Our flame spectrometers are fed by hand, one tube at a time, and strong samples are diluted by pipette.
We need a carousel autosampler with a needle arm and a built-in diluter, which hangs on the spectrometer.

1. Volume: 300 a year, at a middle price for laboratory equipment.
2. Load: at least 70 round-bottomed tubes, 16 × 100 mm, and 8 flat bottles, 28 × 100 mm; 2.5 kg in all. Draw to within 5 mm of a tube's bottom.
3. The loaded tray lifts out by hand without tools and goes back in one position only.
4. Any place to any other within 8 s. The needle is rinsed between samples.
5. Dilute up to 1:500 in batches of 20 mL, in dosing steps of at most 2% of the smallest dose. The dosing path holds 1 bar.
6. Carry two 2-litre bottles, 110 mm across with 80 mm caps, 40 N together, and warn when either runs low.
7. The host offers three round holes for 10 mm pins: two in the near cheek, 50 mm apart in height, and one in the far cheek, level with the lower. Our carrying faces measure 240 mm across. The cheeks end 20 mm in front of the holes.
8. At most 500 mm deep, 650 mm wide, 520 mm high with the needle raised, and 10 kg dry.
9. The host gives 24 V, 3 A and a serial link through a 15-pin D-sub.
10. Samples and fumes are acid. No metal may touch a sample. A 150 mL spill on the tray stays out of the works.
11. It survives 30 N down on the needle's end of the arm and 50 N sideways where the tray is gripped. The arm doesn't sink without power.
12. We assemble and test in house, with lathes, mills and a saw. Suppliers offer sheet metal, moulding, casting, printing, routing, grinding, coating, circuit boards and standard machine parts.

**Design reasoning**

Directions: x runs forward from the tray's axis, y toward the bottles, z up from the bench.

**Reaching every tube within 500 mm**

1. *Several rings and a swinging arm.* Seventy 17 mm holes with 2 mm webs on one ring need a circle of 70 × 19 / π = 423 mm, and the unit would be over 600 mm deep. Rings of 32, 25 and 20 tubes and one of 10 bottles fit a 260 mm tray. The rod stands 176 mm from the tray's axis and the needle 130 mm from the rod, so the needle's arc runs from a radius of 46 mm past the outermost ring at 120.5 mm. The wash and mixing cups lie on the same arc.

2. *Stroke 120 mm.* The needle's tips travel from z = 186 to 306. At the bottom they are about 4 mm above the inside of a tube with a 1 mm wall. At the top they clear a 100 mm bottle, whose rim is at 283, by 23 mm.

3. *A rod that sinks through the deck.* A fixed mast would need a long open slot beside acid tubes. A 10 mm rod needs only a round collar with a wiper. Its lower end sinks into a trough under the housing.

**Lifting and turning one rod with motors that stand still**

4. *Lift.* A stepper's Tr8 × 4 screw moves a carriage along an 8 mm guide rod. The carriage holds the arm's rod in two bearings, so the rod can turn. The lift is rated at 15 N, against 3.5 N for arm and carriage.

5. *Swivel.* A motor on the carriage would add weight and a flexing cable. Instead a pulley that stays at one height carries two 6 mm pins, 33 mm apart, and a fork on the rod slides along them. A tie clamps the pins' lower ends. The motor gives 0.16 N m × 4 = 0.64 N m before losses, against 0.3 N m rated. With the arm down, 1 N sideways at the needle bends the pins enough to move it about 0.6 mm; without the tie it would be 1.7 mm. The wash well leaves 2 mm.

6. *Arm.* It is an 8 mm PPS-GF40 bar, which is free of metal. At 30 N the stress at the cap's face is 30 × 124 / 50 mm³ = 74 MPa. The rod's 7 mm spigot sees 30 × 130 / 33 mm³ = 118 MPa, and about a tenth more at its flat, which 316 stainless bears, as it yields at 200 MPa or more. Flats on rod and arm set direction and reach.

**A tray that drops into one place, over a pan that keeps acid out**

7. *Coupling.* The hub fits over a pilot, and two dowels at radii of 23 and 16 mm take it in one position. Anywhere else it rides level on them and turns until it drops.

8. *Drive.* A 0.26 N m stepper and a 14:84 belt give 1.56 N m before losses. The need is 0.5 N m; the belt's teeth limit the peak to 0.9. Two 6001 bearings stand 35 mm apart. A 50 N push at the top of the grip, 156.5 mm above the middle of the upper one, puts 50 × 156.5 / 170 mm³ = 46 MPa into the 12 mm spindle, whose 303 stainless yields at 190 MPa or more.

9. *Pan.* It is one piece with the housing. To its lower rim it is 3.5 mm deep and holds about 195 mL. Its centre stands 2 mm above that rim, so an overfull pan spills outside before it reaches the bearings. A housing of bent sheet would have seams here. ABS moulding gives pan, sockets and bosses in one shot, with draft on the tall walls and a parting line at the pan's floor.

**Doses of 40 microlitres**

10. *Syringe.* The smallest dose is 20 mL / 500 = 40 µL. A 10.3 mm bore has 83.3 mm², and a Tr8 × 1.5 screw moves 0.0075 mm per full step, so one step is 0.62 µL, or 1.6%. The stroke of 60 mm gives 5 mL. At 1 bar the plunger needs 8.3 N plus friction; the drive is rated at 100 N.

11. *Valve.* A bought PTFE plug valve joins the syringe to diluent or needle. Its motor gives 0.12 × 5 × 0.9 = 0.54 N m, against 0.3 rated.

12. *Cups.* Both are turned from PP. The mixing cup holds 26 mL, and a check valve in its floor keeps the dilution in until the drain pump sucks. The wash well overflows into its own cup.

**Hanging everything from three pins**

13. *The near bracket takes the overhang*, because only it has two pins. The tray gives 25 N × 275 mm = 6.9 N m and the bottles 40 × 231 = 9.2; with the unit's own weight I estimate 30 N m. Over 50 mm that is 600 N per pin. Loaded at half its 21 mm, a pin sees 600 × 10.5 / 66 mm³ = 95 MPa at the thread, half the yield strength of its 303 stainless.

14. *A frame stiff in twist.* Loads from the far side reach the near bracket through the frame. The 6 mm chassis therefore has no lightening windows, each bracket is screwed to it at two places 75 mm apart, and two posts join it to the trough.

15. *Tower and bottles.* Held only by the trough, they would load thin sheet and the rear plate's screws. An 8 mm hanger between housing and tower takes their weight straight to the far bracket. The trough steadies the foot.

**Wires and hoses**

16. All motors stand still, so no electric cable flexes as the axes move. The board hangs under the chassis, which shields it from spills, and its supplier is to varnish it against fumes, all but the sockets. Plugs differ between host, motors, light barriers, pumps and float switches; within a kind they are alike, so each lead is to bear a label with its socket's name. Varnish and labels aren't in the model yet. Only the sample and dosing tubes follow the arm, through a clip and a free loop.

**Making 300 a year**

- Housing and two tower covers: moulded ABS, painted.
- Chassis, brackets, hanger and drive plates: laser-cut aluminium, drilled in jigs.
- Rear plate, trough, end cover: laser-cut and bent sheet. The floor plate stays flat.
- Posts: sawn bar.
- Shafts, pulleys, cups, spacers: turned. Carriage, fork, syringe block: milled.
- Tray discs and bottle stand: routed PVC.
- Bought: motors, screws with nuts, belts, bearings, pumps, valve, syringe, light barriers, float switches, fittings.

**Assembly and service**

1. Build the tray, swivel and lift drives on the chassis.
2. Add corner post, pumps, board, rear plate and brackets.
3. Lower the housing over rod and spindle; fit collar, cups and turntable.
4. Close the trough and screw it to the lift's foot plate and the corner post.
5. Build the tower on its hanger, screw it to the trough and the far bracket, and add the stand.
6. Fit valve, syringe, arm and tray.
7. Plug in the last leads from below and close the floor plate. Four screws bare the board again.
8. Teach the positions, prime, and check doses by weighing.

**Check against the brief**

1. Price: not costed; moulds and bought parts have to be quoted first.
2. Places: met, 77 and 10. Depth of draw: about 4 mm with a light tray. I estimate that 2.5 kg sinks the tray's rim by 1 mm, which leaves hardly any margin to the 5 mm, so the full tray is to be tested. If it fails, the cannulas have to sit lower in their guide.
3. Tray: met, by the pilot and the dowels' unequal radii.
4. Change of place: 1.5 s up, 3 s for half a turn, 1.5 s down, so 6 s; ramps to be tested. Rinsing: met, by the overflowing well.
5. Dilution: met, 1.6% per step; accuracy to be tested. 1 bar: missed. The dosing tube is only pushed onto its cannula, and a blockage can blow it off and spray acid, as the drive's peak force of 180 N can build up 180 / 83.3 = 2.2 N/mm², or 22 bar. Before release the tube must be held fast and the pressure limited to a little above 1 bar; the model still lacks both. The cannulas stand only 0.5 mm apart, so their guide has to be laid out anew to make room for a clamp. For the limit, a relief valve with a way to waste has to be placed where it doesn't spoil the dose. The path is then to be tested at 1 bar.
6. Bottles: met, with a float switch in each. At its screws the stand's tongue sees 40 × 95 / 730 mm³ = 5 MPa, against 10 for PVC under lasting load. The stand's end sinks an estimated 4 mm under full load.
7. Mounting: met; the hanger stays 8 mm clear of the cheek. To hang the unit, the slotted pins are taken out and screwed in again from outside, through the host's holes. With full bottles the near side tends to lift slightly, so the pins need the round holes, not open hooks.
8. Size: met. It is 432 mm deep; 538 mm wide, or about 590 with the caps laid on the rail; and about 454 mm high. Mass: estimated at 8.5 kg, to be weighed.
9. Supply: connector met; current with all axes moving to be tested. The serial link is RS-485; whether the host speaks that is to be asked.
10. Spill: the pan's volume is met, 195 mL when level. Drips off the turntable land on the outer 2 mm of the raised centre, beside a 1 mm gap, so whether any creeps in there is to be tested. Metal: cannulas, tubes, cups, valve and syringe show the sample none; the check valve's spring is to be confirmed with its supplier. Fumes: resistance isn't shown. The tray's M3 × 10 screws are drawn in plain steel and need an acid-proof material or coating; the bare aluminium and steel inside are to be tested in acid vapour.
11. Side load on the tray: met for the spindle; the plastic hub and handle are to be tested. Load on the arm: met for the rod; the machined PPS bar is to be tested. Unpowered arm: its weight puts 3.5 N × 4 mm / 2π = 2.2 mN m on the screw, which friction and the motor's detent should hold; to be tested.
12. Making: met with your machines and suppliers, as listed above; the rail's wire also needs a bending jig.

design.py (build123d, millimetres) builds the pieces and their assembly, and ends with product, the parts list, where each made piece names the folder of its shop programs. Its other words: bodies: what moves as one, the first standing still; joins: how the copies of a body hold; joints: a tree, each at 0 in the pose drawn; stops: copies that meet at the end of a range; loops: pins that close a linkage; couples: gears, screws, belts and cables; cables: drawn only; order: each copy with the way it comes from, and how far; show: about six seconds of the product at work; stands: false if it is held, hung or bolted down; mounted: what a wall, door or bench holds; along: threaded on before the wire is fixed; carries: the load of its use; yearly: how many are made in a year; spec: the ratings, loads, sizes and flows of such a product; drives: what moves each axis; tools: tool points with their payload; unit: two parts of one bought reducer or screw. Part 1 of 4:

FILE: design.py
from dataclasses import dataclass
from functools import cache
from math import acos, asin, atan2, cos, degrees, hypot, radians, sin, tan

from build123d import *


UP, DOWN = (0, 0, 1), (0, 0, -1)
FRONT, REAR = (1, 0, 0), (-1, 0, 0)
FAR, NEAR = (0, 1, 0), (0, -1, 0)
STANDING = (Align.CENTER, Align.CENTER, Align.MIN)
HANGING = (Align.CENTER, Align.CENTER, Align.MAX)


def polar(radius, angle, centre=(0, 0)):
    return (centre[0] + radius * cos(radians(angle)), centre[1] + radius * sin(radians(angle)))


def ring(radius, count, first=0, centre=(0, 0)):
    return [polar(radius, first + 360 * k / count, centre) for k in range(count)]


def level(points, z):
    return [(x, y, z) for x, y in points]


# ---------------------------------------------------------------- housing
X_REAR, HALF_WIDTH, X_SHOULDER, NOSE_R = -201, 128.5, -90, 72.5
Z_SKIRT, Z_PAN, Z_DECK = 65, 164, 203
X_RISE, SKIRT_RISE = -104, 6  # from here the lower edge rises to the nose
WALL, SKIRT_WALL, SKIRT_DRAFT, DECK_DRAFT = 3.5, 2.3, 0.6, 1
Z_PARTING = Z_PAN + WALL
CORNER_R, SHUT_OFF = 1.8, 3.5  # inside corners have half the wall; edges at which a mould's halves shut on each other lean so many degrees
PAN_R, RECESS_R, RIM_H, LIP_H = 142, 137.5, 7, 11
DAIS_R, DAIS_H, DAIS_BORE = 32, 9, 24  # raised centre of the pan
Z_REAR_LIP, SOCKET_H, SOCKET_WALL = 196.5, 9, 2.2
JAMB_Y = 121.6  # above the pan the rear opening narrows to this half width
COLLAR_SEAT, CUP_SEAT, SEAT_PLAY = 20, 28, 0.25
CORD, GLAND_H, GLAND_W, Z_GLAND = 2, 1.75, 2.7, -3.8  # O-rings in these seats are squeezed by an eighth
DECK_MARK, TRAY_MARK, MARK_D = (-144, 0), (0, -126), 3.2  # a dimple in the deck and a hole in the top disc, in line at the tray's home

# ---------------------------------------------------------------- brackets, chassis and sheet metal
BRACKET_T, BRACKET_Y, BRACKET_END, UPRIGHT_W = 8, 116, -290, 30
Z_BAR, Z_BAR_TOP, Z_UPRIGHT = 157, 192, 242
PIN_X, PIN_Z, PIN_D, PIN_L = -275, (180, 230), 10, 21
PIN_SLOT_W, PIN_SLOT_H = 1.5, 2.5
Z_CHASSIS, CHASSIS_T = 155, 6
Z_TOP = Z_CHASSIS + CHASSIS_T
SHEET_T, COVER_T = 2, 1.5
X_INSIDE = X_REAR + SHEET_T
BRACKET_SCREW_X, BOSS_X, BRACKET_TAIL, LUG_L, Z_LUG_SCREW = (-175, -100), -115, -93, 12, 152
CORNER_POST, CORNER_POST_W, CORNER_POST_T, CORNER_TOP_PITCH, CORNER_FOOT_PITCH = (-139.5, -93), 25, 10, 15, 10
REAR_HALF, Z_REAR_FOOT, LEDGE_X = 123, 11, -214
EDGE_SCREW_Y, BOX_SCREW_Y, Z_BOX_SCREW = (-104, 85), (-118, 0, 118), 45
PLUG_Y, PLUG_Z, PLUG_PITCH = -115, 95, 33.3  # D-sub DA-15
WASTE_Y, WASTE_Z = (78, 100), 82
BOX_FRONT, BOX_NEAR, Z_BOX, Z_BOX_TOP = -123, -123.5, 6, 64.5
X_BOX = X_REAR - SHEET_T
END_COVER_Y, END_TAB_X, END_RETURN_Y = -126.5, -194, -117.5
FOOT_L, FOOT_W, FOOT_H = 69, 22, Z_BOX - COVER_T
FOOT_AT = (BOX_FRONT - FOOT_L / 2, -115)
FOOT_SCREWS = [(FOOT_AT[0] + k * 20, FOOT_AT[1] + 2) for k in (-1, 1)]

# ---------------------------------------------------------------- tray
TRAY_ANGLE, DISC_D, BASE_DISC_D, DISC_T = -5, 260, 256, 4
Z_BASE_DISC, Z_MID_DISC, Z_TOP_DISC = 179, 204, 247
SMALL_PLACES = ring(120.5, 32, 180 / 32) + ring(98, 25, 180 / 25) + ring(76, 20)
LARGE_PLACES = ring(49, 10, 9)
SMALL_HOLE, LARGE_HOLE, SMALL_SEAT, LARGE_SEAT, HANDLE_HOLE = 17, 28.5, 10, 16, 33
UPPER_POSTS, LOWER_POSTS, HUB_SCREWS = ring(68, 4, 45), ring(111, 4), ring(22.5, 4)
SPACER_D, UPPER_SPACER_H, LOWER_SPACER_H = 9, Z_TOP_DISC - Z_MID_DISC - DISC_T, Z_MID_DISC - Z_BASE_DISC - DISC_T
DOWEL_ANGLE, DOWEL_R, HUB_SLOT_W, HUB_SLOT_H = -30, 23, 4.1, 9
HUB_D, HUB_H, HUB_WEB = 52, Z_MID_DISC - Z_BASE_DISC, 4
HANDLE_H, STEM_D, HANDLE_FOOT_D, KNOB_D, KNOB_H, BEAD_R = 114, 18, 27, 32, 26, 2.5

# ---------------------------------------------------------------- drives: NEMA 17 steppers and T2.5 belts
MOTOR_SIDE, MOTOR_PITCH, MOTOR_PILOT, MOTOR_L, SHORT_MOTOR_L, SHAFT_L = 42, 31, 22, 34, 26, 24
BELT_W, BELT_T, GROOVE_W, GROOVE_H, TEETH_W = 6, 0.55, 1.5, 1, 8
PINION_TEETH, TRAY_TEETH, SWIVEL_TEETH = 14, 84, 56
PINION_D, TRAY_PULLEY_D, SWIVEL_PULLEY_D = 10.6, 66.3, 44
TRAY_CENTRES, SWIVEL_CENTRES, SYRINGE_CENTRES = 65.2, 53.6, 55  # belts of 265, 200 and 145 mm
TAKE_UP, WASHER_T = 0.7, 0.5  # each belt motor shifts so far both ways to tension its belt
SENSOR_PITCH, SENSOR_H, EAR_T = 19, 11, 3
FLAG_T, FLAG_H, FLAG_W, FLAG_FOOT, FLAG_FOOT_W, FLAG_NECK, FLAG_HOLES = 1, 10, 5, 11, 12, 3, [(7.5, -3), (7.5, 3)]

# ---------------------------------------------------------------- tray drive
Z_QUILL, QUILL_D, QUILL_FLANGE_D, BEARING_SPAN = 120, 40, 56, 35
Z_QUILL_TOP = Z_PAN + DAIS_H - WALL
QUILL_H, Z_LOWER_BEARING = Z_QUILL_TOP - Z_QUILL, Z_QUILL_TOP - 8 - BEARING_SPAN
QUILL_SCREWS, DAIS_SCREWS, PLATE_SCREWS = ring(24, 3), ring(24, 3, 60), ring(17, 3, 60)
MOTOR_PLATE_T, TRAY_MOTOR, TRAY_FLAG_R = 3, (-TRAY_CENTRES, 0), 31.5
Z_MOTOR_PLATE, Z_TRAY_PULLEY, Z_TURNTABLE = Z_QUILL - MOTOR_PLATE_T, 94.5, 174
TURNTABLE_D, PILOT_D, PILOT_H, PILOT_RECESS_D, PILOT_RECESS_H = 60, 22, 20.5, 11, 6
DRIVE_DOWELS, DOWEL_D, DOWEL_L = [polar(DOWEL_R, DOWEL_ANGLE), polar(16, DOWEL_ANGLE + 180)], 4, 10
TURNTABLE_T = Z_BASE_DISC - Z_TURNTABLE
SPINDLE_D, SPINDLE_FLAT, SPINDLE_NOSE = 12, 5.5, 15
BEARING_GRIP, JOURNAL_GRIP = 0.01, 0.006  # the interference that a ball bearing's ring takes; less on a 5 mm journal
PRESS, SLIP = 0.02, 0.03  # how much tighter a pressed pin's hole is, and how much wider a sliding one's
SCREW_BEARING_SEAT = 13.02
Z_PULLEY_SCREW, Z_TURNTABLE_SCREW = 108, 184

# ---------------------------------------------------------------- arm, lift and swivel
ROD, ROD_D, Z_ROD_CAP, ROD_CAP_D, ROD_CAP_H, Z_ARM = (-174, -25), 10, 297.5, 12, 27.5, 314
ARM_ANGLE, REACH, ARM_D, ARM_TAIL, ARM_NOSE = 78, 130, 8, 11, 8
HEAD_BACK, HEAD_L, HEAD_W, HEAD_BELOW, HEAD_ABOVE = 5, 27, 11, 5.2, 9
GUIDE_D, GUIDE_H, Z_GUIDE = 5, 29, 299
CANNULAS, Z_TIP, CANNULA_L = ((1.2, -1.1), (1.6, 0.8)), 186, 142  # diameter and offset of the thin and the thick one
CLIP_AT, CLIP_D, CLIP_L, CLIP_DROP = 22, 20, 8, 2
CLIP_HOLES = [(-5, -3.5), (-6.8, 1.5)]
COLLAR_D, COLLAR_H = 47, 8.5
LIFT_STROKE, SWIVEL_RANGE = 120, (-80, 20)
Z_ROD, Z_CARRIAGE, CARRIAGE_T, CARRIAGE_W = 11, 15.5, 12, 26
LIFT_SCREW, LIFT_GUIDE, GUIDE_ROD_D, GUIDE_ROD_TAP = (ROD[0], 33), (ROD[0], 63), 8, 12
GUIDE_BUSH_D, GUIDE_BUSH_L = 12, 16  # the carriage's bush, to ISO 2795; it stands proud on top
Z_LIFT_FOOT, LIFT_FOOT_T = Z_BOX + SHEET_T, 5
POST, POST_T, POST_W = (-139, 33), 10, 30
POST_SCREWS = [(POST[0], POST[1] + k * 5) for k in (-1, 1)]
LIFT_FOOT_SCREWS = [(-158, 16), (-156, 58)]
NUT_FLANGE_T, NUT_PITCH = 3.5, 16
FORK_T, FORK_R, FORK_ANGLE, SWIVEL_PIN_D = 5.5, 16.5, 30, 6
Z_PIN_TIE, PIN_TIE_T, PIN_TIE_W = 9, 5, 15
FLAT_ANGLE, ROD_FLAT, SPIGOT_D, SPIGOT_L, SPIGOT_FLAT, ARM_FLAT, ARM_FLAT_L = FORK_ANGLE + 90, 4.2, 7, 8, 3, 3, 4.1
Z_FORK = Z_CARRIAGE + CARRIAGE_T + 1
SLEEVE_H, Z_SWIVEL_PULLEY, SWIVEL_PULLEY_H, CLIP_SPACER_H = 35, 162, 15, 7
SWIVEL_MOTOR = (ROD[0], ROD[1] - SWIVEL_CENTRES)
SWIVEL_SENSOR_Y, SWIVEL_FLAG_ANGLE, SWIVEL_FLAG_R, SWIVEL_FLAG_HOLES = 0, 102, 32, [polar(FORK_R, side * 30) for side in (-1, 1)]

# ---------------------------------------------------------------- cups, pumps and board
WASH_CUP, MIXING_CUP = polar(REACH, ARM_ANGLE, ROD), polar(REACH, 93.5, ROD)
CUP_D, CUP_FLANGE_D, WASH_CUP_H, MIXING_CUP_H = 28, 34, 80, 63
CUP_BORE, WELL_D, WELL_SEAT, WELL_BORE, WELL_L, Z_WELL, DRAIN_R = 24, 10, 9.5, 7.5, 104, 174, 8.5
NIPPLE_L, CHECK_VALVE_L = 12, 18
PUMPS, PUMP_SCREW_X, MOUNT_H = [(-128, 66), (-134, 96)], (8, 20), 4
BOARD_AT, BOARD_L, BOARD_W, BOARD_T = (-62, -6), 120, 112, 1.6
BOARD_STANDOFF, FLOOR_STANDOFF, LONG_STANDOFF, SHORT_STANDOFF = 65, 16, 75, 6
BOARD_HOLES = [(i * (BOARD_L / 2 - 5), j * (BOARD_W / 2 - 5)) for i in (-1, 1) for j in (-1, 1)]
STANDOFFS = [(BOARD_AT[0] + x, BOARD_AT[1] + y) for x, y in BOARD_HOLES]
Z_BOARD = Z_CHASSIS - BOARD_STANDOFF - BOARD_T
Z_FLOOR_PLATE = Z_BOARD - FLOOR_STANDOFF - COVER_T
HARNESS_HOLE, HOSE_HOLE, DRAIN_HOLE, GROMMETS = (-153, 72), (WASH_CUP[0], WASH_CUP[1] - DRAIN_R / 2), (-181, 102.5), [(-115.5, 74), (-115.5, 92)]
# The board hangs face down. Its sockets open toward its edges
SOCKETS = {"host": (REAR, -39), "swivel motor": (REAR, -24), "lift motor": (REAR, -9), "swivel home": (REAR, 4.5), "lift home": (REAR, 16.5),
           "syringe motor": (FAR, -43), "valve motor": (FAR, -29), "valve index": (FAR, -16), "syringe home": (FAR, -4.5), "wash level": (FAR, 6),
           "diluent level": (FAR, 15), "wash pump": (FAR, 26), "drain pump": (FAR, 38), "tray motor": (NEAR, -10), "tray home": (NEAR, 6)}
HOST_PEG, HOST_PEG_D = (4.6 - BOARD_L / 2, -SOCKETS["host"][1]), 3  # for the peg of the host's socket, a Micro-Fit 3.0

# ---------------------------------------------------------------- dilution tower; x is measured from its seam
TOWER_X, TOWER_HALF, TOWER_Y, TOWER_Z, TOWER_R, SEAM = -155, 44, (150, 300), (12, 299), 5, 0.6
TOWER_WALL, TOWER_DRAFT = 3, 1
WINDOW_W, WINDOW_Z, SLOT_W, SLOT_Z = 58, (224, 272), 21, (51, 157)
TIE_RODS, COVER_SCREW_Y = [(166, 284), (276, 284), (166, 72), (232, 32)], (205, 278)
CABLE_PORT_Z, CABLE_PORT_R, FLOOR_OPENING_Y = 42, 9, (155, 298.3)
FRAME_HALF, BASE_T, PLATE_T, Y_FRAME, Z_HEAD_PLATE, Z_FRAME_TOP = 32, 8, 6, 290, 159, 278
FRAME_SCREW_X, Z_BASE_SCREW = (-22, 10), 16.5
SYRINGE_SCREW, SYRINGE_GUIDE, SYRINGE_SENSOR = (0, 272), (22, 272), (0, 252)
SYRINGE_MOTOR = (0, SYRINGE_SCREW[1] - SYRINGE_CENTRES)
BLOCK_X, BLOCK_Y, Z_BLOCK, BLOCK_H = (-13, 33), (243, 287), 96, 48
KEEPER = (SYRINGE_GUIDE[0], SYRINGE_GUIDE[1] - 11)  # a screw and washer at each end keep the linear bearings in the block
Z_VALVE, VALVE_D, VALVE_L, VALVE_SCREW_X, PORT_ANGLE = 251, 34, 25, 12.5, 30
Y_VALVE, Y_SYRINGE, Z_DRIVE_PIN, SYRINGE_STROKE = Y_FRAME + PLATE_T, 312, 126, 60
SYRINGE_D, SYRINGE_BORE, EYE_T, VALVE_TURN = 14.5, 10.3, 7, 150
LUG_R, LUG_H, LUG_ANGLE = 9.5, 6, 40  # the stop of the valve's plug
VALVE_HUB_FLATS, VALVE_HUB_L = 8, 10.4  # the hexagon by which the plug is driven
GEARHEAD_D, GEARHEAD_PILOT, GEARHEAD_PITCH = 32, 16, 26
GEARHEAD_SCREWS = ring(GEARHEAD_PITCH / 2, 4, 45, (0, Z_VALVE))
LINK_X, LINK_Y, LINK_T = (-40, 24), (95, 206), 4
LINK_BOX_SCREWS = [(x, y) for x in (-32, 16) for y in (103, 120)]
LINK_TOWER_SCREWS = [(x, y) for x in (-22, 16) for y in (166, 198)]
HANGER_Y, HANGER_T, Z_HANGER_TOP, HANGER_WINDOW = 130, 8, 190, 24
HANGER_SCREWS = [(-239, 185), (-212, 166)]  # x and z on the far bracket; the lower one
HANGER_FOOT_SCREWS = [(x, HANGER_Y + HANGER_T / 2) for x in (-32, -8, 16)]
STAND_SCREWS = [(x, y) for x in (-22, 16) for y in (218, 250)]

# ---------------------------------------------------------------- bottle stand and caps
STAND_X, STAND_Y, STAND_R, STAND_T, Z_STAND = -44, (205, 317), 79, 10, 2
TONGUE_X, TONGUE_Y = -190, (210, 272)  # reaches under the tower
STAND_FEET = [(5, 170), (-10, 372), (-158, 264)]
RAIL_D, RAIL_R, RAIL_BEND, RAIL_RUN, RAIL_SWEEP, Z_RAIL, RAIL_DEPTH = 3, 69, 6, 6, 170, 70, 7
RAIL_POSTS = [(STAND_X - RAIL_BEND - RAIL_RUN, STAND_Y[0] - RAIL_R),
              polar(RAIL_BEND + RAIL_RUN, RAIL_SWEEP + 90, polar(RAIL_R, RAIL_SWEEP, (STAND_X, STAND_Y[1])))]
CAP_D, CAP_H, INSERT_D, INSERT_H, FLOAT_STEM_D, FLOAT_D, FLOAT_END = 80, 28, 30, 11, 12, 26, 205
CAP_RIB_R, CAP_RIB_W, CAP_SLOTS = 43.5, 6, (143, 157)
CAPS_AT = [((-26, 405.5, 84.46), -6, 180), ((-83.5, 339, 103.5), 13, 61)]  # top of each cap, its heading and its insert's turn
CAP_TURNS = (201, 37)  # each cap turns freely under its insert
INSERT_SCREWS, INSERT_PORTS, INSERT_VENTS = ring(9, 2, 55), ring(8, 2, 150), [(0, 0), polar(8, 10), polar(8, 285)]


# ================================================================ features that many pieces share
PITCH = {3: 0.5, 4: 0.7, 5: 0.8, 6: 1, 8: 1.25, 10: 1}  # M10 is the fine thread
CLEARANCE = {3: 3.4, 4: 4.5, 5: 5.5, 6: 6.6}
WASHERS = {4: (9, 4.3, 0.8), 5: (10, 5.3, 1)}  # ISO 7089: outside, bore, thickness
LEAD_IN = 0.4


@dataclass(frozen=True)
class Bore:
    """A drilled hole. depth is that of its full diameter; a blind one ends in the drill's point."""
    at: tuple
    along: tuple
    d: float
    depth: float
    blind: bool = False
    thread: float = 0
    thread_depth: float = 0
    sink: float = 0
    reamed: bool = False


def tapped(points, along, size, depth, through=False):
    core = round(size - PITCH[size], 1)
    return [Bore(p, along, core, depth if through else depth + 3 * PITCH[size], not through, size, depth) for p in points]


def clear(points, along, size, depth, sunk=False):
    return [Bore(p, along, CLEARANCE[size], depth, sink=2.24 * size if sunk else 0) for p in points]


def reamed(points, along, d, depth, blind=False, lead=LEAD_IN):
    """Its mouth, where the mating part comes in, has a chamfer."""
    return [Bore(p, along, d, depth, blind, sink=round(d + 2 * lead, 1) if lead else 0, reamed=True) for p in points]


def drilled(points, along, d, depth, blind=False):
    return [Bore(p, along, d, depth, blind) for p in points]


def drill(bores):
    """Cuts the holes into the piece that is being built."""
    for b in bores:
        mouth = Plane(b.at, z_dir=-Vector(b.along))
        with Locations(mouth):
            Cylinder(b.d / 2, b.depth, align=HANGING, mode=Mode.SUBTRACT)
            if b.thread:
                Cylinder(b.thread / 2, b.thread_depth, align=HANGING, mode=Mode.SUBTRACT)
            if b.sink:
                Cone(0, b.sink / 2, b.sink / 2, align=HANGING, mode=Mode.SUBTRACT)
        if b.blind:
            with Locations(mouth.offset(-b.depth)):
                Cone(0, b.d / 2, b.d / 2 / tan(radians(59)), align=HANGING, mode=Mode.SUBTRACT)


def half_section(points):
    """The face to revolve about z, from corners (radius, z); a third number rounds the way there with that radius."""
    with BuildSketch(Plane.XZ) as section:
        with BuildLine():
            for a, b in zip(points, points[1:] + points[:1]):
                if len(b) == 3:
                    RadiusArc(a[:2], b[:2], b[2])
                else:
                    Line(a[:2], b[:2])
        make_face()
    return section.sketch


def turned(points, bores=()):
    with BuildPart() as piece:
        revolve(half_section(points), Axis.Z)
        drill(bores)
    return piece.part


def tube(outside, inside, length, z=0):
    return turned([(inside / 2, z), (outside / 2, z), (outside / 2, z + length), (inside / 2, z + length)])


def rounded_polygon(corners):
    """A flat outline from corners (x, y); a third number is that corner's radius."""
    with BuildSketch() as flat:
        with BuildLine():
            Polyline([c[:2] for c in corners], close=True)
        make_face()
        for c in corners:
            if len(c) == 3:
                fillet(flat.vertices().sort_by_distance((*c[:2], 0))[0], c[2])
    face = flat.face()
    return face if face.normal_at().Z > 0 else -face


def plate(outline, thickness, bores=()):
    with BuildPart() as piece:
        extrude(outline, thickness, dir=UP)
        drill(bores)
    return piece.part


def motor_screws(centre):
    return [(centre[0] + i * MOTOR_PITCH / 2, centre[1] + j * MOTOR_PITCH / 2) for i in (-1, 1) for j in (-1, 1)]


def pair(centre, pitch, angle=0):
    return ring(pitch / 2, 2, angle, centre)


def cut_open_slot(angle, radius, width, depth):
    """Cuts a slot for a pin at this radius into the piece that is being built, from z = 0 up and open outward."""
    with BuildSketch() as slot:
        with PolarLocations(radius + 10, 1, angle):
            SlotCenterToCenter(20, width)
    extrude(slot.sketch, depth, mode=Mode.SUBTRACT)


def cut_teeth(diameter, teeth, top):
    """Cuts the belt grooves into the pulley that is being built."""
    with BuildSketch(Plane.XY.offset(top)) as grooves:
        with PolarLocations(diameter / 2, teeth):
            SlotOverall(2 * GROOVE_H, GROOVE_W)
    extrude(grooves.sketch, -TEETH_W, mode=Mode.SUBTRACT)


# ================================================================ housing
def plan(inset, rear, rear_r=0):
    """The housing seen from above: a block whose flanks run tangent to the nose."""
    away = degrees(atan2(HALF_WIDTH, X_SHOULDER)) - degrees(acos(NOSE_R / hypot(X_SHOULDER, HALF_WIDTH)))
    half, nose = HALF_WIDTH - inset, NOSE_R - inset
    shoulder = (nose - half * sin(radians(away))) / cos(radians(away))
    with BuildSketch() as outline:
        with BuildLine():
            Polyline(polar(nose, away), (shoulder, half), (rear, half), (rear, -half), (shoulder, -half), polar(nose, -away))
            ThreePointArc(polar(nose, -away), (nose, 0), polar(nose, away))
        make_face()
        fillet([v for v in outline.vertices() if abs(v.X - shoulder) < 0.01], 14 - inset)
        if rear_r:
            fillet(outline.vertices().group_by(Axis.X)[0], rear_r)
    return outline.face()


ROOM_INSET = (Z_PARTING - Z_SKIRT) * tan(radians(SKIRT_DRAFT)) + SKIRT_WALL
DECK_SEATS = [(ROD, COLLAR_SEAT), (WASH_CUP, CUP_SEAT), (MIXING_CUP, CUP_SEAT)]
BOSSES = [(BOSS_X, side * BRACKET_Y) for side in (-1, 1)]


@cache
def housing_room():
    """The hollow of the housing, open below and at the rear"""
    with BuildPart() as recess:
        with Locations((0, 0, Z_PAN)):
            Cone(RECESS_R + WALL, RECESS_R + WALL + 0.7, 40, align=STANDING)
        fillet(recess.edges().group_by(Axis.Z)[0], CORNER_R + WALL)
    with BuildPart() as room:
        extrude(Pos(0, 0, Z_SKIRT) * plan(ROOM_INSET, X_REAR - 8), Z_DECK - WALL - Z_SKIRT, taper=SKIRT_DRAFT)
        add(recess.part, mode=Mode.SUBTRACT)
        with Locations((X_REAR + WALL - 10, 0, Z_REAR_LIP)):
            Box(20, 300, 10, align=STANDING, mode=Mode.SUBTRACT)
        # Round corners under the deck and under the pan
        under_deck = room.edges().group_by(Axis.Z)[-1]
        under_pan = [e for e in room.edges() if e.center().Z > Z_PAN - 1 and e.center().X > X_SHOULDER and e not in under_deck]
        fillet(under_deck + under_pan, CORNER_R)
        # Under the raised centre the corner leaves room for the bearing housing's flange
        with Locations((0, 0, Z_PAN)):
            Cone(DAIS_R - WALL + 0.5, DAIS_R - WALL, DAIS_H - WALL, align=STANDING)
        fillet(room.edges(Select.LAST).filter_by(GeomType.CIRCLE).sort_by(Axis.Z)[-1], CORNER_R / 2)
        # Leaning jambs of the rear opening
        with BuildSketch(Plane((0, 0, Z_REAR_LIP), x_dir=FRONT, z_dir=DOWN)):
            with Locations([(X_REAR + WALL - 10, side * (JAMB_Y + 10)) for side in (-1, 1)]):
                Rectangle(20, 20)
        extrude(amount=Z_REAR_LIP - Z_PAN, taper=SHUT_OFF, mode=Mode.SUBTRACT)
    return room.part


@cache
def make_housing():
    outline = Pos(0, 0, Z_PARTING) * plan(0, X_REAR - 0.5, 4)
    with BuildPart() as housing:
        # Deck, with the recess for the tray
        with BuildSketch(Plane.XY.offset(Z_PARTING)) as deck:
            add(plan(0, X_REAR - 0.5, 4))
            Circle(RECESS_R, mode=Mode.SUBTRACT)
            fillet(deck.vertices().group_by(Axis.X)[-1], 3.3)
        extrude(amount=Z_DECK - Z_PARTING, taper=DECK_DRAFT)
        fillet(housing.edges().group_by(Axis.Z)[-1], 2.4)
        # Skirt
        extrude(-outline, Z_PARTING - Z_SKIRT, taper=SKIRT_DRAFT)
        with BuildSketch(Plane.XZ):
            Polygon((X_RISE, Z_SKIRT - 1), (NOSE_R, Z_SKIRT - 1), (NOSE_R, Z_SKIRT + SKIRT_RISE), (X_RISE, Z_SKIRT), align=None)
        extrude(amount=HALF_WIDTH, both=True, mode=Mode.SUBTRACT)
        fillet([e for e in housing.edges() if e.bounding_box().max.Z < Z_SKIRT + SKIRT_RISE and (e.center() - (X_RISE, 0, Z_SKIRT)).length > 1], 1.5)
        # Drip pan with a raised centre, and a higher lip on its front half
        floor, rim, lip = Z_PARTING, Z_PAN + RIM_H, Z_PAN + LIP_H
        revolve(half_section([(0, Z_PAN), (PAN_R - 3, Z_PAN), (PAN_R, floor), (PAN_R, rim - 1), (PAN_R - 1, rim, -1), (RECESS_R - 0.2, rim), (RECESS_R - 0.4, floor),
                              (DAIS_R + 0.5, floor), (DAIS_R, Z_PAN + DAIS_H), (0, Z_PAN + DAIS_H)]), Axis.Z)
        # Round corners on the pan's floor, and where it overhangs the skirt
        fillet([e for e in housing.edges().filter_by(GeomType.CIRCLE) if abs(e.center().Z - floor) < 0.01 and DAIS_R < e.radius < RECESS_R], CORNER_R)
        fillet([e for e in housing.edges() if abs(e.center().Z - Z_PAN) < 0.01 and e.is_interior], CORNER_R)
        front_lip = half_section([(RECESS_R - 0.2, rim), (RECESS_R - 0.2, rim - 1), (PAN_R, rim - 1), (PAN_R - 0.3, lip - 2.5), (PAN_R - 2.3, lip), (RECESS_R, lip)])
        revolve(Rot(0, 0, -90) * front_lip, Axis.Z, 180)
        with BuildSketch(Plane.XZ.offset(PAN_R), Plane.XZ.offset(-PAN_R)):
            Polygon((-1, rim + 0.2), (0, rim + 0.2), (4, lip + 0.2), (-1, lip + 0.2), align=None)
        extrude(amount=10, both=True, mode=Mode.SUBTRACT)
        add(housing_room(), mode=Mode.SUBTRACT)
        # Sockets for collar and cups, and two bosses that stand on the brackets
        for centre, seat in DECK_SEATS:
            with Locations((*centre, Z_DECK - SOCKET_H)):
                Cone(seat / 2 + SOCKET_WALL, seat / 2 + SOCKET_WALL + 0.15, SOCKET_H - 2, align=STANDING)
                Cylinder(seat / 2, SOCKET_H, align=STANDING, mode=Mode.SUBTRACT)
            with Locations((*centre, Z_DECK)):
                Cone(seat / 2, seat / 2 + 0.6, 1.5, align=HANGING, mode=Mode.SUBTRACT)
        with Locations((*DECK_MARK, Z_DECK)):
            Cone(MARK_D / 2 - 0.6, MARK_D / 2, 0.6, align=HANGING, mode=Mode.SUBTRACT)
        with Locations(level(BOSSES, Z_BAR_TOP)):
            Cone(4.6, 4.8, Z_DECK - Z_BAR_TOP - 2, align=STANDING)
            Cylinder(2.5, 8.6, align=STANDING, mode=Mode.SUBTRACT)
        drill(drilled([(0, 0, Z_PAN + DAIS_H)], DOWN, DAIS_BORE, WALL) + clear(level(DAIS_SCREWS, Z_PAN + DAIS_H), DOWN, 3, WALL, sunk=True))
    return housing.part


# ================================================================ brackets and chassis
def bracket_outline():
    lug = X_INSIDE + LUG_L
    return rounded_polygon([(BRACKET_END, Z_BAR, 12), (X_INSIDE, Z_BAR), (X_INSIDE, Z_LUG_SCREW - 5), (lug, Z_LUG_SCREW - 5, 2), (lug, Z_TOP), (BRACKET_TAIL, Z_TOP),
                            (BRACKET_TAIL, Z_BAR_TOP), (BRACKET_END + UPRIGHT_W, Z_BAR_TOP, 3), (BRACKET_END + UPRIGHT_W, Z_UPRIGHT, 9), (BRACKET_END, Z_UPRIGHT, 9)])


def bracket_bores(pins):
    mid = BRACKET_T / 2
    return (tapped([(PIN_X, z, BRACKET_T) for z in pins], DOWN, PIN_D, BRACKET_T, through=True)
            + tapped([(x, Z_TOP, mid) for x in BRACKET_SCREW_X], FAR, 4, 12)
            + clear([(BOSS_X, Z_TOP, mid)], FAR, 4, Z_BAR_TOP - Z_TOP)
            + tapped([(X_INSIDE, Z_LUG_SCREW, mid)], FRONT, 4, LUG_L, through=True))


NEAR_BRACKET_BORES = bracket_bores(PIN_Z)
FAR_BRACKET_BORES = bracket_bores(PIN_Z[:1]) + tapped(level(HANGER_SCREWS, 0), UP, 5, BRACKET_T, through=True)


def make_near_bracket():
    return plate(bracket_outline(), BRACKET_T, NEAR_BRACKET_BORES)


def make_far_bracket():
    return plate(bracket_outline(), BRACKET_T, FAR_BRACKET_BORES)


HANGING_PIN = [(0, -BRACKET_T), (PIN_D / 2 - 0.7, -BRACKET_T), (PIN_D / 2, 0.7 - BRACKET_T), (PIN_D / 2, PIN_L - 0.8), (PIN_D / 2 - 0.8, PIN_L), (0, PIN_L)]


def make_hanging_pin():
    """A slotted screw with a plain shank and no neck; it is screwed in to the end of its M10 x 1 thread."""
    with BuildPart() as pin:
        revolve(half_section(HANGING_PIN), Axis.Z)
        with Locations((0, 0, PIN_L)):
            Box(PIN_D + 2, PIN_SLOT_W, PIN_SLOT_H, align=HANGING, mode=Mode.SUBTRACT)
    return pin.part


def chassis_outline():
    """Carries the drives of tray, lift and swivel; the ends of the curved slots stop the swivel"""
    with BuildSketch() as flat:
        add(plan(6.5, X_INSIDE))
        with Locations([(X_INSIDE, side * HALF_WIDTH) for side in (-1, 1)]):
            RectangleRounded(2 * LUG_L + 1, 2 * (HALF_WIDTH - BRACKET_Y) + BRACKET_T + 1, 0.4, mode=Mode.SUBTRACT)
        with Locations((X_INSIDE, SWIVEL_SENSOR_Y + 3)):
            RectangleRounded(14, 10, 3, mode=Mode.SUBTRACT)
        Circle(QUILL_D / 2 + 0.15, mode=Mode.SUBTRACT)
        for centre, play in ((LIFT_SCREW, 0.4), (SWIVEL_MOTOR, TAKE_UP + 0.2)):
            with Locations(centre):
                Circle(MOTOR_PILOT / 2 + play, mode=Mode.SUBTRACT)
        with Locations(HOSE_HOLE, HARNESS_HOLE):
            Circle(9, mode=Mode.SUBTRACT)
        with Locations(DRAIN_HOLE):
            Circle(4.5, mode=Mode.SUBTRACT)
        for angle in (FORK_ANGLE, FORK_ANGLE + 180):
            with BuildLine(mode=Mode.PRIVATE) as sweep_of_pin:
                CenterArc(ROD, FORK_R, angle + SWIVEL_RANGE[0], SWIVEL_RANGE[1] - SWIVEL_RANGE[0])
            SlotArc(sweep_of_pin.edge(), SWIVEL_PIN_D + 1, mode=Mode.SUBTRACT)
    return flat.face()


BRACKET_SCREWS = [(x, side * BRACKET_Y) for side in (-1, 1) for x in BRACKET_SCREW_X]
PUMP_SCREWS = [(x + dx, y) for x, y in PUMPS for dx in PUMP_SCREW_X]
CORNER_TOP_SCREWS, CORNER_FOOT_SCREWS = pair(CORNER_POST, CORNER_TOP_PITCH), pair(CORNER_POST, CORNER_FOOT_PITCH)
CHASSIS_BORES = (reamed(level([ROD], CHASSIS_T), DOWN, 15, CHASSIS_T)
                 + clear(level(BRACKET_SCREWS + BOSSES + QUILL_SCREWS + POST_SCREWS + [LIFT_GUIDE], CHASSIS_T), DOWN, 4, CHASSIS_T)
                 + clear(level(CORNER_TOP_SCREWS, CHASSIS_T), DOWN, 5, CHASSIS_T)
                 + clear(level(motor_screws(LIFT_SCREW) + PUMP_SCREWS, CHASSIS_T), DOWN, 3, CHASSIS_T)
                 + drilled(level(motor_screws(SWIVEL_MOTOR), CHASSIS_T), DOWN, 3 + 2 * TAKE_UP, CHASSIS_T)
                 + tapped(level(STANDOFFS, CHASSIS_T), DOWN, 3, CHASSIS_T, through=True)
                 + tapped([(X_INSIDE, y, CHASSIS_T / 2) for y in EDGE_SCREW_Y], FRONT, 3, 7.5))


def make_chassis():
    return plate(chassis_outline(), CHASSIS_T, CHASSIS_BORES)


CORNER_POST_H = Z_CHASSIS - Z_LIFT_FOOT
CORNER_POST_BORES = tapped(level(pair((0, 0), CORNER_FOOT_PITCH), 0), UP, 4, 10) + tapped(level(pair((0, 0), CORNER_TOP_PITCH), CORNER_POST_H), DOWN, 5, 12)


def make_corner_post():
    """With the lift post it joins chassis and lower box into a frame that is stiff in torsion"""
    with BuildPart() as post:
        Box(CORNER_POST_W, CORNER_POST_T, CORNER_POST_H, align=STANDING)
        drill(CORNER_POST_BORES)
    return post.part


# ================================================================ sheet metal; the inner radius of a bend is one thickness
def folded(points, thickness, plane, length):
    """A strip of sheet whose middle follows the points, drawn out along the plane's normal."""
    with BuildPart() as strip:
        with BuildSketch(plane):
            with BuildLine():
                FilletPolyline(*points, radius=1.5 * thickness)
            trace(line_width=thickness)
        extrude(amount=length)
    return strip.part


Z_SWIVEL_FLAG = Z_SWIVEL_PULLEY + SWIVEL_PULLEY_H
REAR_NOTCH_Y, PLUG_CUTOUT = BRACKET_Y - BRACKET_T / 2 - 0.5, (11.5, 28)
PLUG_SCREWS = pair((PLUG_Y, PLUG_Z), PLUG_PITCH, 90)
SWIVEL_SENSOR_SCREWS = pair((SWIVEL_SENSOR_Y, Z_SWIVEL_FLAG + FLAG_T / 2), SENSOR_PITCH, 90)
REAR_HOLES = ([((side * BRACKET_Y, Z_LUG_SCREW), 4.5) for side in (-1, 1)] + [((y, Z_CHASSIS + CHASSIS_T / 2), 3.4) for y in EDGE_SCREW_Y]
              + [((y, Z_BOX_SCREW), 5.4) for y in BOX_SCREW_Y] + [((y, WASTE_Z), 8.2) for y in WASTE_Y])
REAR_BORES = clear([(X_INSIDE, y, z) for y, z in SWIVEL_SENSOR_SCREWS + PLUG_SCREWS], REAR, 3, SHEET_T)
CLIP_Y, Z_CLIPS = (26, 70), 130  # clips that keep a lead off the carriage


def make_rear_plate():
    """Closes the housing; its ledge lies on the brackets."""
    x, z = X_REAR + SHEET_T / 2, Z_BAR_TOP + SHEET_T / 2
    with BuildPart() as rear:
        add(folded([(x, Z_REAR_FOOT), (x, z), (LEDGE_X, z)], SHEET_T, Plane.XZ.offset(-REAR_HALF), 2 * REAR_HALF))
        with Locations([(X_REAR - SHEET_T - 1, side * (REAR_NOTCH_Y + 10), Z_BAR - 0.5) for side in (-1, 1)]):
            Box(10, 20, 50, align=(Align.MIN, Align.CENTER, Align.MIN), mode=Mode.SUBTRACT)
        with BuildSketch(Plane.YZ.offset(X_REAR)):
            for centre, d in REAR_HOLES:
                with Locations(centre):
                    Circle(d / 2)
            with Locations((PLUG_Y, PLUG_Z)):
                RectangleRounded(*PLUG_CUTOUT, 2)
        extrude(amount=SHEET_T, mode=Mode.SUBTRACT)
        drill(REAR_BORES)
    return rear.part


def in_tower(points):
    return [(TOWER_X + x, y) for x, y in points]


BOX_FLOOR_HOLES = [(p, 5.4) for p in FOOT_SCREWS] + [(p, 4.5) for p in LIFT_FOOT_SCREWS + CORNER_FOOT_SCREWS + in_tower(LINK_BOX_SCREWS)]


BOX_NOTCH = (BOX_FRONT - 2 * SHEET_T - 0.5, END_RETURN_Y + 0.5)  # the front wall makes room for the end cover's return


def make_lower_box():
    """The trough into which the rod sinks; it also steadies the foot of the tower."""
    rear, front, floor = X_BOX + SHEET_T / 2, BOX_FRONT - SHEET_T / 2, Z_BOX + SHEET_T / 2
    far = TOWER_Y[0] - 1
    with BuildPart() as box:
        add(folded([(rear, Z_BOX_TOP), (rear, floor), (front, floor), (front, Z_BOX_TOP)], SHEET_T, Plane.XZ.offset(-far), far - BOX_NEAR))
        with Locations((*BOX_NOTCH, 0)):
            Box(10, 10, 2 * Z_BOX_TOP, align=(Align.MIN, Align.MAX, Align.MIN), mode=Mode.SUBTRACT)
        for centre, d in BOX_FLOOR_HOLES:
            drill(drilled([(*centre, Z_BOX)], UP, d, SHEET_T))
        drill(clear([(X_BOX, y, Z_BOX_SCREW) for y in BOX_SCREW_Y], FRONT, 4, SHEET_T))
    return box.part


END_TAB_Y, END_TAB_FRONT, Z_END_NOTCH = FOOT_AT[1] + FOOT_W / 2, BOX_FRONT - 3 * COVER_T, 8.5


def make_end_cover():
    """A tab goes under the lower box, and a return round its front corner."""
    x, y, z = BOX_FRONT - COVER_T / 2, END_COVER_Y + COVER_T / 2, Z_BOX - COVER_T / 2
    with BuildPart() as cover:
        add(folded([(X_BOX, y), (x, y), (x, END_RETURN_Y)], COVER_T, Plane.XY.offset(Z_END_NOTCH), Z_BOX_TOP - Z_END_NOTCH))
        add(folded([(y, Z_END_NOTCH), (y, z), (END_TAB_Y, z)], COVER_T, Plane.YZ.offset(END_TAB_X), END_TAB_FRONT - END_TAB_X))
        drill(clear(level(FOOT_SCREWS, Z_BOX), DOWN, 4, COVER_T))
    return cover.part


FOOT_BORES = clear([(x - FOOT_AT[0], y - FOOT_AT[1], 0) for x, y in FOOT_SCREWS], UP, 4, FOOT_H, sunk=True)


def foot_outline():
    with BuildSketch() as flat:
        RectangleRounded(FOOT_L, FOOT_W, 2)
    return flat.face()


def make_foot():
    return plate(foot_outline(), FOOT_H, FOOT_BORES)


def floor_plate_outline():
    """Goes on last, and drops straight out past the lower box to bare the sockets; the level leads slide in through slots"""
    with BuildSketch() as flat:
        add(plan(ROOM_INSET + 0.7, BOX_FRONT + 0.5, 2))
        with Locations(STANDOFFS):
            Circle(1.7, mode=Mode.SUBTRACT)
        with Locations(GROMMETS):
            Circle(4, mode=Mode.SUBTRACT)
            Rectangle(12, 5.5, align=(Align.MAX, Align.CENTER), mode=Mode.SUBTRACT)
        with Locations(BOARD_AT), GridLocations(10, 44, 7, 2):
            SlotOverall(30, 3, rotation=90, mode=Mode.SUBTRACT)
    return flat.face()


def make_floor_plate():
    return plate(floor_plate_outline(), COVER_T)


def make_flag():
    """Breaks a light barrier: the vane stands on x = 0, its foot points to +x"""
    with BuildPart() as flag:
        add(folded([(FLAG_FOOT, FLAG_T / 2), (0, FLAG_T / 2), (0, FLAG_H)], FLAG_T, Plane.XZ.offset(-FLAG_FOOT_W / 2), FLAG_FOOT_W))
        with Locations([(0, side * (FLAG_W / 2 + 5), 0) for side in (-1, 1)]):
            Box(2 * FLAG_NECK, 10, FLAG_H, align=STANDING, mode=Mode.SUBTRACT)
        drill(drilled(level(FLAG_HOLES, 0), UP, 3.2, FLAG_T))
    return flag.part


def swivel_flag_outline():
    """Lies on the swivel pulley and breaks its light barrier"""
    with BuildSketch() as flat:
        add(rounded_polygon([(10.5, -12, 1), (18.5, -12, 3), (21, -2.5, 1), (SWIVEL_FLAG_R, -2.5), (SWIVEL_FLAG_R, 2.5), (21, 2.5, 1), (18.5, 12, 3), (10.5, 12, 1)]))
        with Locations(SWIVEL_FLAG_HOLES):
            Circle(1.6, mode=Mode.SUBTRACT)
    return flat.face()


def make_swivel_flag():
    return plate(swivel_flag_outline(), FLAG_T)


# ================================================================ tray
def disc_holes(which):
    """Centres and diameters of all holes in the top, middle or base disc."""
    small, large = (SMALL_SEAT, LARGE_SEAT) if which == "base" else (SMALL_HOLE, LARGE_HOLE)
    centre, screws = {"top": (HANDLE_HOLE, UPPER_POSTS + [TRAY_MARK]), "middle": (CLEARANCE[6], UPPER_POSTS + LOWER_POSTS + HUB_SCREWS),
                      "base": (HUB_D + 0.5, LOWER_POSTS)}[which]
    return [(SMALL_PLACES, small), (LARGE_PLACES, large), ([(0, 0)], centre), (screws, 3.2)]


def disc(which, diameter):
    with BuildPart() as piece:
        with BuildSketch():
            Circle(diameter / 2)
            for centres, d in disc_holes(which):
                with Locations(centres):
                    Circle(d / 2, mode=Mode.SUBTRACT)
        extrude(amount=DISC_T)
    return piece.part


def make_top_disc():
    return disc("top", DISC_D)


def make_middle_disc():
    return disc("middle", DISC_D)


def make_base_disc():
    return disc("base", BASE_DISC_D)


def rod_profile(d, length, edge=0.3, z=0):
    return [(0, z), (d / 2 - edge, z), (d / 2, z + edge), (d / 2, z + length - edge), (d / 2 - edge, z + length), (0, z + length)]


def spacer_bores(length):
    return tapped([(0, 0, 0)], UP, 3, 8) + tapped([(0, 0, length)], DOWN, 3, 8)


def make_upper_spacer():
    return turned(rod_profile(SPACER_D, UPPER_SPACER_H), spacer_bores(UPPER_SPACER_H))


def make_lower_spacer():
    return turned(rod_profile(SPACER_D, LOWER_SPACER_H), spacer_bores(LOWER_SPACER_H))


TRAY_HUB = [(PILOT_D / 2 + 1, 0), (HUB_D / 2 - 0.5, 0), (HUB_D / 2, 0.5), (HUB_D / 2, HUB_H - 0.5), (HUB_D / 2 - 0.5, HUB_H), (CLEARANCE[6] / 2, HUB_H),
            (CLEARANCE[6] / 2, HUB_H - HUB_WEB), (PILOT_D / 2, HUB_H - HUB_WEB), (PILOT_D / 2, 1)]
TRAY_HUB_BORES = tapped(level(HUB_SCREWS, HUB_H), DOWN, 3, 9) + drilled(level(DRIVE_DOWELS[1:], 0), UP, DOWEL_D + 1, 6, blind=True)

def make_tray_hub():
    """The outer dowel drives it by the slot. Until that is found, the hub rides level on both dowels and turns freely."""
    with BuildPart() as hub:
        revolve(half_section(TRAY_HUB), Axis.Z)
        cut_open_slot(DOWEL_ANGLE, DOWEL_R, HUB_SLOT_W, HUB_SLOT_H)
        drill(TRAY_HUB_BORES)
    return hub.part


Z_KNOB, WAIST_R = HANDLE_H - KNOB_H, KNOB_D / 2 - 1
HANDLE = [(0, 0), (HANDLE_FOOT_D / 2 - 0.5, 0), (HANDLE_FOOT_D / 2, 0.5), (HANDLE_FOOT_D / 2, 9), (STEM_D / 2, 16), (STEM_D / 2, Z_KNOB),
          (KNOB_D / 2 - BEAD_R, Z_KNOB), (KNOB_D / 2, Z_KNOB + BEAD_R, -BEAD_R), (KNOB_D / 2 - 0.5, Z_KNOB + 4, -BEAD_R), (WAIST_R, Z_KNOB + 5.5, BEAD_R),
          (WAIST_R, HANDLE_H - 5.5), (KNOB_D / 2 - 0.5, HANDLE_H - 4, BEAD_R), (KNOB_D / 2, HANDLE_H - BEAD_R, -BEAD_R), (KNOB_D / 2 - BEAD_R, HANDLE_H, -BEAD_R),
          (0, HANDLE_H)]
HANDLE_BORES = tapped([(0, 0, 0)], UP, 6, 15)


def make_handle():
    return turned(HANDLE, HANDLE_BORES)


# ================================================================ tray drive
QUILL = [(12, 0), (QUILL_D / 2 - 0.5, 0), (QUILL_D / 2, 0.5), (QUILL_D / 2, Z_TOP - Z_QUILL), (QUILL_FLANGE_D / 2, Z_TOP - Z_QUILL), (QUILL_FLANGE_D / 2, QUILL_H - 0.5),
         (QUILL_FLANGE_D / 2 - 0.5, QUILL_H), (14.5, QUILL_H), (14, QUILL_H - 0.5), (14, Z_LOWER_BEARING - Z_QUILL), (12, Z_LOWER_BEARING - Z_QUILL)]
QUILL_BORES = (tapped(level(QUILL_SCREWS, QUILL_H), DOWN, 4, Z_QUILL_TOP - Z_TOP, through=True) + tapped(level(DAIS_SCREWS, QUILL_H), DOWN, 3, Z_QUILL_TOP - Z_TOP,
        through=True)
               + tapped(level(PLATE_SCREWS, 0), UP, 3, 7))


def make_bearing_housing():
    return turned(QUILL, QUILL_BORES)


BEARING_SPACER = [(12, 0), (13.6, 0), (13.9, 0.3), (13.9, BEARING_SPAN - 8), (12, BEARING_SPAN - 8)]


def make_bearing_spacer():
    return turned(BEARING_SPACER)


INNER_SPACER = [(6.1, 0), (7.7, 0), (8, 0.3), (8, BEARING_SPAN - 8), (6.1, BEARING_SPAN - 8)]


def make_inner_spacer():
    """As long as the outer one, so that the lower bearing is pressed home by its inner ring."""
    return turned(INNER_SPACER)


Z_SHOULDER, Z_NOSE, Z_LOWER_SEAT = Z_QUILL_TOP - Z_TRAY_PULLEY, Z_TURNTABLE - Z_TRAY_PULLEY, Z_LOWER_BEARING - Z_TRAY_PULLEY
SHANK_R, LOWER_SEAT_R, UPPER_SEAT_R = [(SPINDLE_D + fit) / 2 for fit in (-SLIP, JOURNAL_GRIP, BEARING_GRIP)]
RELIEF, RELIEF_R = (Z_LOWER_SEAT + 8, Z_SHOULDER - 8), 5.9
SPINDLE = [(0, 0), (5.5, 0), (SHANK_R, 0.5), (SHANK_R, Z_LOWER_SEAT - 0.5), (LOWER_SEAT_R, Z_LOWER_SEAT), (LOWER_SEAT_R, RELIEF[0]), (RELIEF_R, RELIEF[0]),
           (RELIEF_R, RELIEF[1]), (LOWER_SEAT_R, RELIEF[1]), (UPPER_SEAT_R, RELIEF[1] + 0.5), (UPPER_SEAT_R, Z_SHOULDER), (8, Z_SHOULDER), (8, Z_NOSE),
           (5.98, Z_NOSE), (5.98, Z_NOSE + SPINDLE_NOSE - 1.5), (5.48, Z_NOSE + SPINDLE_NOSE - 1), (0, Z_NOSE + SPINDLE_NOSE - 1)]
SPINDLE_FLATS, FLAT_L = (Z_PULLEY_SCREW - Z_TRAY_PULLEY, Z_TURNTABLE_SCREW - Z_TRAY_PULLEY - 0.5), 5


def cut_flat(distance, z, length=FLAT_L):
    """A flat for a set screw on the shaft that is being built."""
    with Locations((distance, 0, z)):
        Box(4, 12, length, align=(Align.MIN, Align.CENTER, Align.CENTER), mode=Mode.SUBTRACT)


def make_spindle():
    with BuildPart() as spindle:
        revolve(half_section(SPINDLE), Axis.Z)
        for z in SPINDLE_FLATS:
            cut_flat(SPINDLE_FLAT, z)
    return spindle.part


TURNTABLE = [(6.5, 0), (TURNTABLE_D / 2 - 0.5, 0), (TURNTABLE_D / 2, 0.5), (TURNTABLE_D / 2, TURNTABLE_T - 1), (TURNTABLE_D / 2 - 1, TURNTABLE_T),
             (PILOT_D / 2 - 0.05, TURNTABLE_T),
             (PILOT_D / 2 - 0.05, TURNTABLE_T + PILOT_H - 1.5), (PILOT_D / 2 - 1.55, TURNTABLE_T + PILOT_H), (0, TURNTABLE_T + PILOT_H), (0, SPINDLE_NOSE),
             (6, SPINDLE_NOSE), (6, 0.5)]
TURNTABLE_BORES = (reamed(level(DRIVE_DOWELS, TURNTABLE_T), DOWN, DOWEL_D - PRESS, TURNTABLE_T)
                   + tapped([(PILOT_D / 2, 0, Z_TURNTABLE_SCREW - Z_TURNTABLE - 0.5)], REAR, 4, 6, through=True))


def make_turntable():
    """The pilot fills the hub's bore, round the head of the handle's screw."""
    with BuildPart() as turntable:
        revolve(half_section(TURNTABLE), Axis.Z)
        with Locations((0, 0, TURNTABLE_T + PILOT_H)):
            Cylinder(PILOT_RECESS_D / 2, PILOT_RECESS_H, align=HANGING, mode=Mode.SUBTRACT)
        drill(TURNTABLE_BORES)
    return turntable.part


PULLEY_HUB_H, PULLEY_H = 19, Z_LOWER_BEARING - Z_TRAY_PULLEY
TRAY_PULLEY = [(SPINDLE_D / 2, 0), (TRAY_PULLEY_D / 2, 0), (TRAY_PULLEY_D / 2, TEETH_W), (13, TEETH_W), (13, PULLEY_HUB_H), (8.25, PULLEY_HUB_H), (8.25, PULLEY_H),
               (SPINDLE_D / 2 + 0.5, PULLEY_H), (SPINDLE_D / 2, PULLEY_H - 0.5)]
TRAY_FLAG_SCREWS = [(-y, TRAY_FLAG_R - x) for x, y in FLAG_HOLES]
TRAY_PULLEY_BORES = tapped([(13, 0, Z_PULLEY_SCREW - Z_TRAY_PULLEY)], REAR, 4, 8, through=True) + tapped(level(TRAY_FLAG_SCREWS, 0), UP, 3, TEETH_W, through=True)


def make_tray_pulley():
    with BuildPart() as pulley:
        revolve(half_section(TRAY_PULLEY), Axis.Z)
        cut_teeth(TRAY_PULLEY_D, TRAY_TEETH, TEETH_W)
        drill(TRAY_PULLEY_BORES)
    return pulley.part


def motor_plate_outline():
    with BuildSketch() as flat:
        add(rounded_polygon([(-88, -23, 4), (14, -23, 10), (47, -7, 3), (47, 7, 3), (14, 23, 10), (-88, 23, 4)]))
        Circle(9.5, mode=Mode.SUBTRACT)
        with Locations(TRAY_MOTOR):
            SlotCenterToCenter(2 * TAKE_UP, MOTOR_PILOT + 0.4, mode=Mode.SUBTRACT)
        with Locations(motor_screws(TRAY_MOTOR)):
            SlotCenterToCenter(2 * TAKE_UP, CLEARANCE[3], mode=Mode.SUBTRACT)
        with Locations(PLATE_SCREWS):
            Circle(CLEARANCE[3] / 2, mode=Mode.SUBTRACT)
    return flat.face()


TRAY_SENSOR_SCREWS = pair((TRAY_FLAG_R, 0), SENSOR_PITCH)
MOTOR_PLATE_BORES = tapped(level(TRAY_SENSOR_SCREWS, MOTOR_PLATE_T), DOWN, 3, MOTOR_PLATE_T, through=True)


def make_motor_plate():
    return plate(motor_plate_outline(), MOTOR_PLATE_T, MOTOR_PLATE_BORES)


# ================================================================ lift and swivel drives
Z_CIRCLIP = Z_SWIVEL_PULLEY + 10 + CLIP_SPACER_H - Z_CHASSIS  # above the pulley, where pliers reach it
SLEEVE = [(6.3, 0), (7.1, 0), (7.5 + PRESS / 2, 0.4), (7.5 + PRESS / 2, CHASSIS_T), (8.75, CHASSIS_T), (8.75, Z_SWIVEL_PULLEY - Z_CHASSIS), (7.5, Z_SWIVEL_PULLEY - Z_CHASSIS),
          (7.5, Z_CIRCLIP), (7.15, Z_CIRCLIP),
          (7.15, Z_CIRCLIP + 1.1), (7.5, Z_CIRCLIP + 1.1), (7.5, SLEEVE_H - 0.4), (7.1, SLEEVE_H), (6.3, SLEEVE_H), (6, SLEEVE_H - 0.3), (6, 0.3)]


def make_guide_sleeve():
    return turned(SLEEVE)


SWIVEL_PULLEY = [(12.4, 0), (SWIVEL_PULLEY_D / 2 - 0.5, 0), (SWIVEL_PULLEY_D / 2, 0.5), (SWIVEL_PULLEY_D / 2, SWIVEL_PULLEY_H),
                 (11, SWIVEL_PULLEY_H), (11, 10), ((24 - BEARING_GRIP) / 2, 10), ((24 - BEARING_GRIP) / 2, 0.4)]
SWIVEL_FLAG_SCREWS = [polar(FORK_R, SWIVEL_FLAG_ANGLE + side * 30) for side in (-1, 1)]
SWIVEL_PULLEY_BORES = (reamed(level(ring(FORK_R, 2, FORK_ANGLE), 0), UP, SWIVEL_PIN_D - PRESS, SWIVEL_PULLEY_H)
                       + tapped(level(SWIVEL_FLAG_SCREWS, SWIVEL_PULLEY_H), DOWN, 3, 7))


def make_swivel_pulley():
    with BuildPart() as pulley:
        revolve(half_section(SWIVEL_PULLEY), Axis.Z)
        cut_teeth(SWIVEL_PULLEY_D, SWIVEL_TEETH, SWIVEL_PULLEY_H)
        drill(SWIVEL_PULLEY_BORES)
    return pulley.part


FORK_BOSS_D, FORK_BOSS_H, FORK_HUB_R, FORK_END, FORK_SLOT_R, FORK_SLOT = 12.5, 0.5, 10, FORK_R + 5, FORK_R - 0.5, SWIVEL_PIN_D + 0.05
SWIVEL_PINS, SWIVEL_PIN_L = ring(FORK_R, 2), Z_SWIVEL_FLAG - Z_PIN_TIE


def fork_blank():
    half = [(8, -FORK_HUB_R, 6), (FORK_END, -6.5, 1.5), (FORK_END, 6.5, 1.5), (8, FORK_HUB_R, 6)]
    return rounded_polygon(half + [(-x, -y, r) for x, y, r in half])


FORK_BORES = reamed([(0, 0, 0)], UP, ROD_D, FORK_T + FORK_BOSS_H) + tapped([(0, -FORK_HUB_R, FORK_T / 2)], FAR, 3, 6, through=True)


def make_fork():
    """Lies boss down on the carriage's upper bearing, and slides along both swivel pins. Its set screw bears on the rod's lower flat."""
    with BuildPart() as fork:
        extrude(fork_blank(), FORK_T, dir=UP)
        Cylinder(FORK_BOSS_D / 2, FORK_T + FORK_BOSS_H, align=STANDING)
        for angle in (0, 180):
            cut_open_slot(angle, FORK_SLOT_R, FORK_SLOT, FORK_T)
        drill(FORK_BORES)
    return fork.part


def pin_tie_outline():
    with BuildSketch() as flat:
        RectangleRounded(2 * FORK_END, PIN_TIE_W, 2)
        Circle(13)
        Circle(9, mode=Mode.SUBTRACT)
    return flat.face()


PIN_TIE_BORES = (reamed(level(SWIVEL_PINS, PIN_TIE_T), DOWN, SWIVEL_PIN_D + SLIP, PIN_TIE_T)
                 + tapped([(x, -PIN_TIE_W / 2, PIN_TIE_T / 2) for x, _ in SWIVEL_PINS], FAR, 3, 5, through=True))


def make_pin_tie():
    """Clamps the lower ends of the swivel pins, and so closes them to a cage that is stiff in twist; the rod's end sinks into its middle."""
    return plate(pin_tie_outline(), PIN_TIE_T, PIN_TIE_BORES)


SCREW_OFFSET, GUIDE_OFFSET = LIFT_SCREW[1] - ROD[1], LIFT_GUIDE[1] - ROD[1]


CARRIAGE_BOSS_R, CARRIAGE_NECK = 12.5, 13


def carriage_outline():
    """The swivel pins swing round its boss, up to the neck."""
    side = [(CARRIAGE_NECK / 2, 0), (CARRIAGE_NECK / 2, 20, 6), (CARRIAGE_W / 2, 32, 6), (CARRIAGE_W / 2, GUIDE_OFFSET + 10, 6)]
    with BuildSketch() as flat:
        add(rounded_polygon(side + [(-x, *rest) for x, *rest in reversed(side)]))
        Circle(CARRIAGE_BOSS_R)
        fillet([v for v in flat.vertices() if 0 < v.Y < CARRIAGE_BOSS_R], 3.5)
    return flat.face()


CARRIAGE_SEAT = 19 - BEARING_GRIP
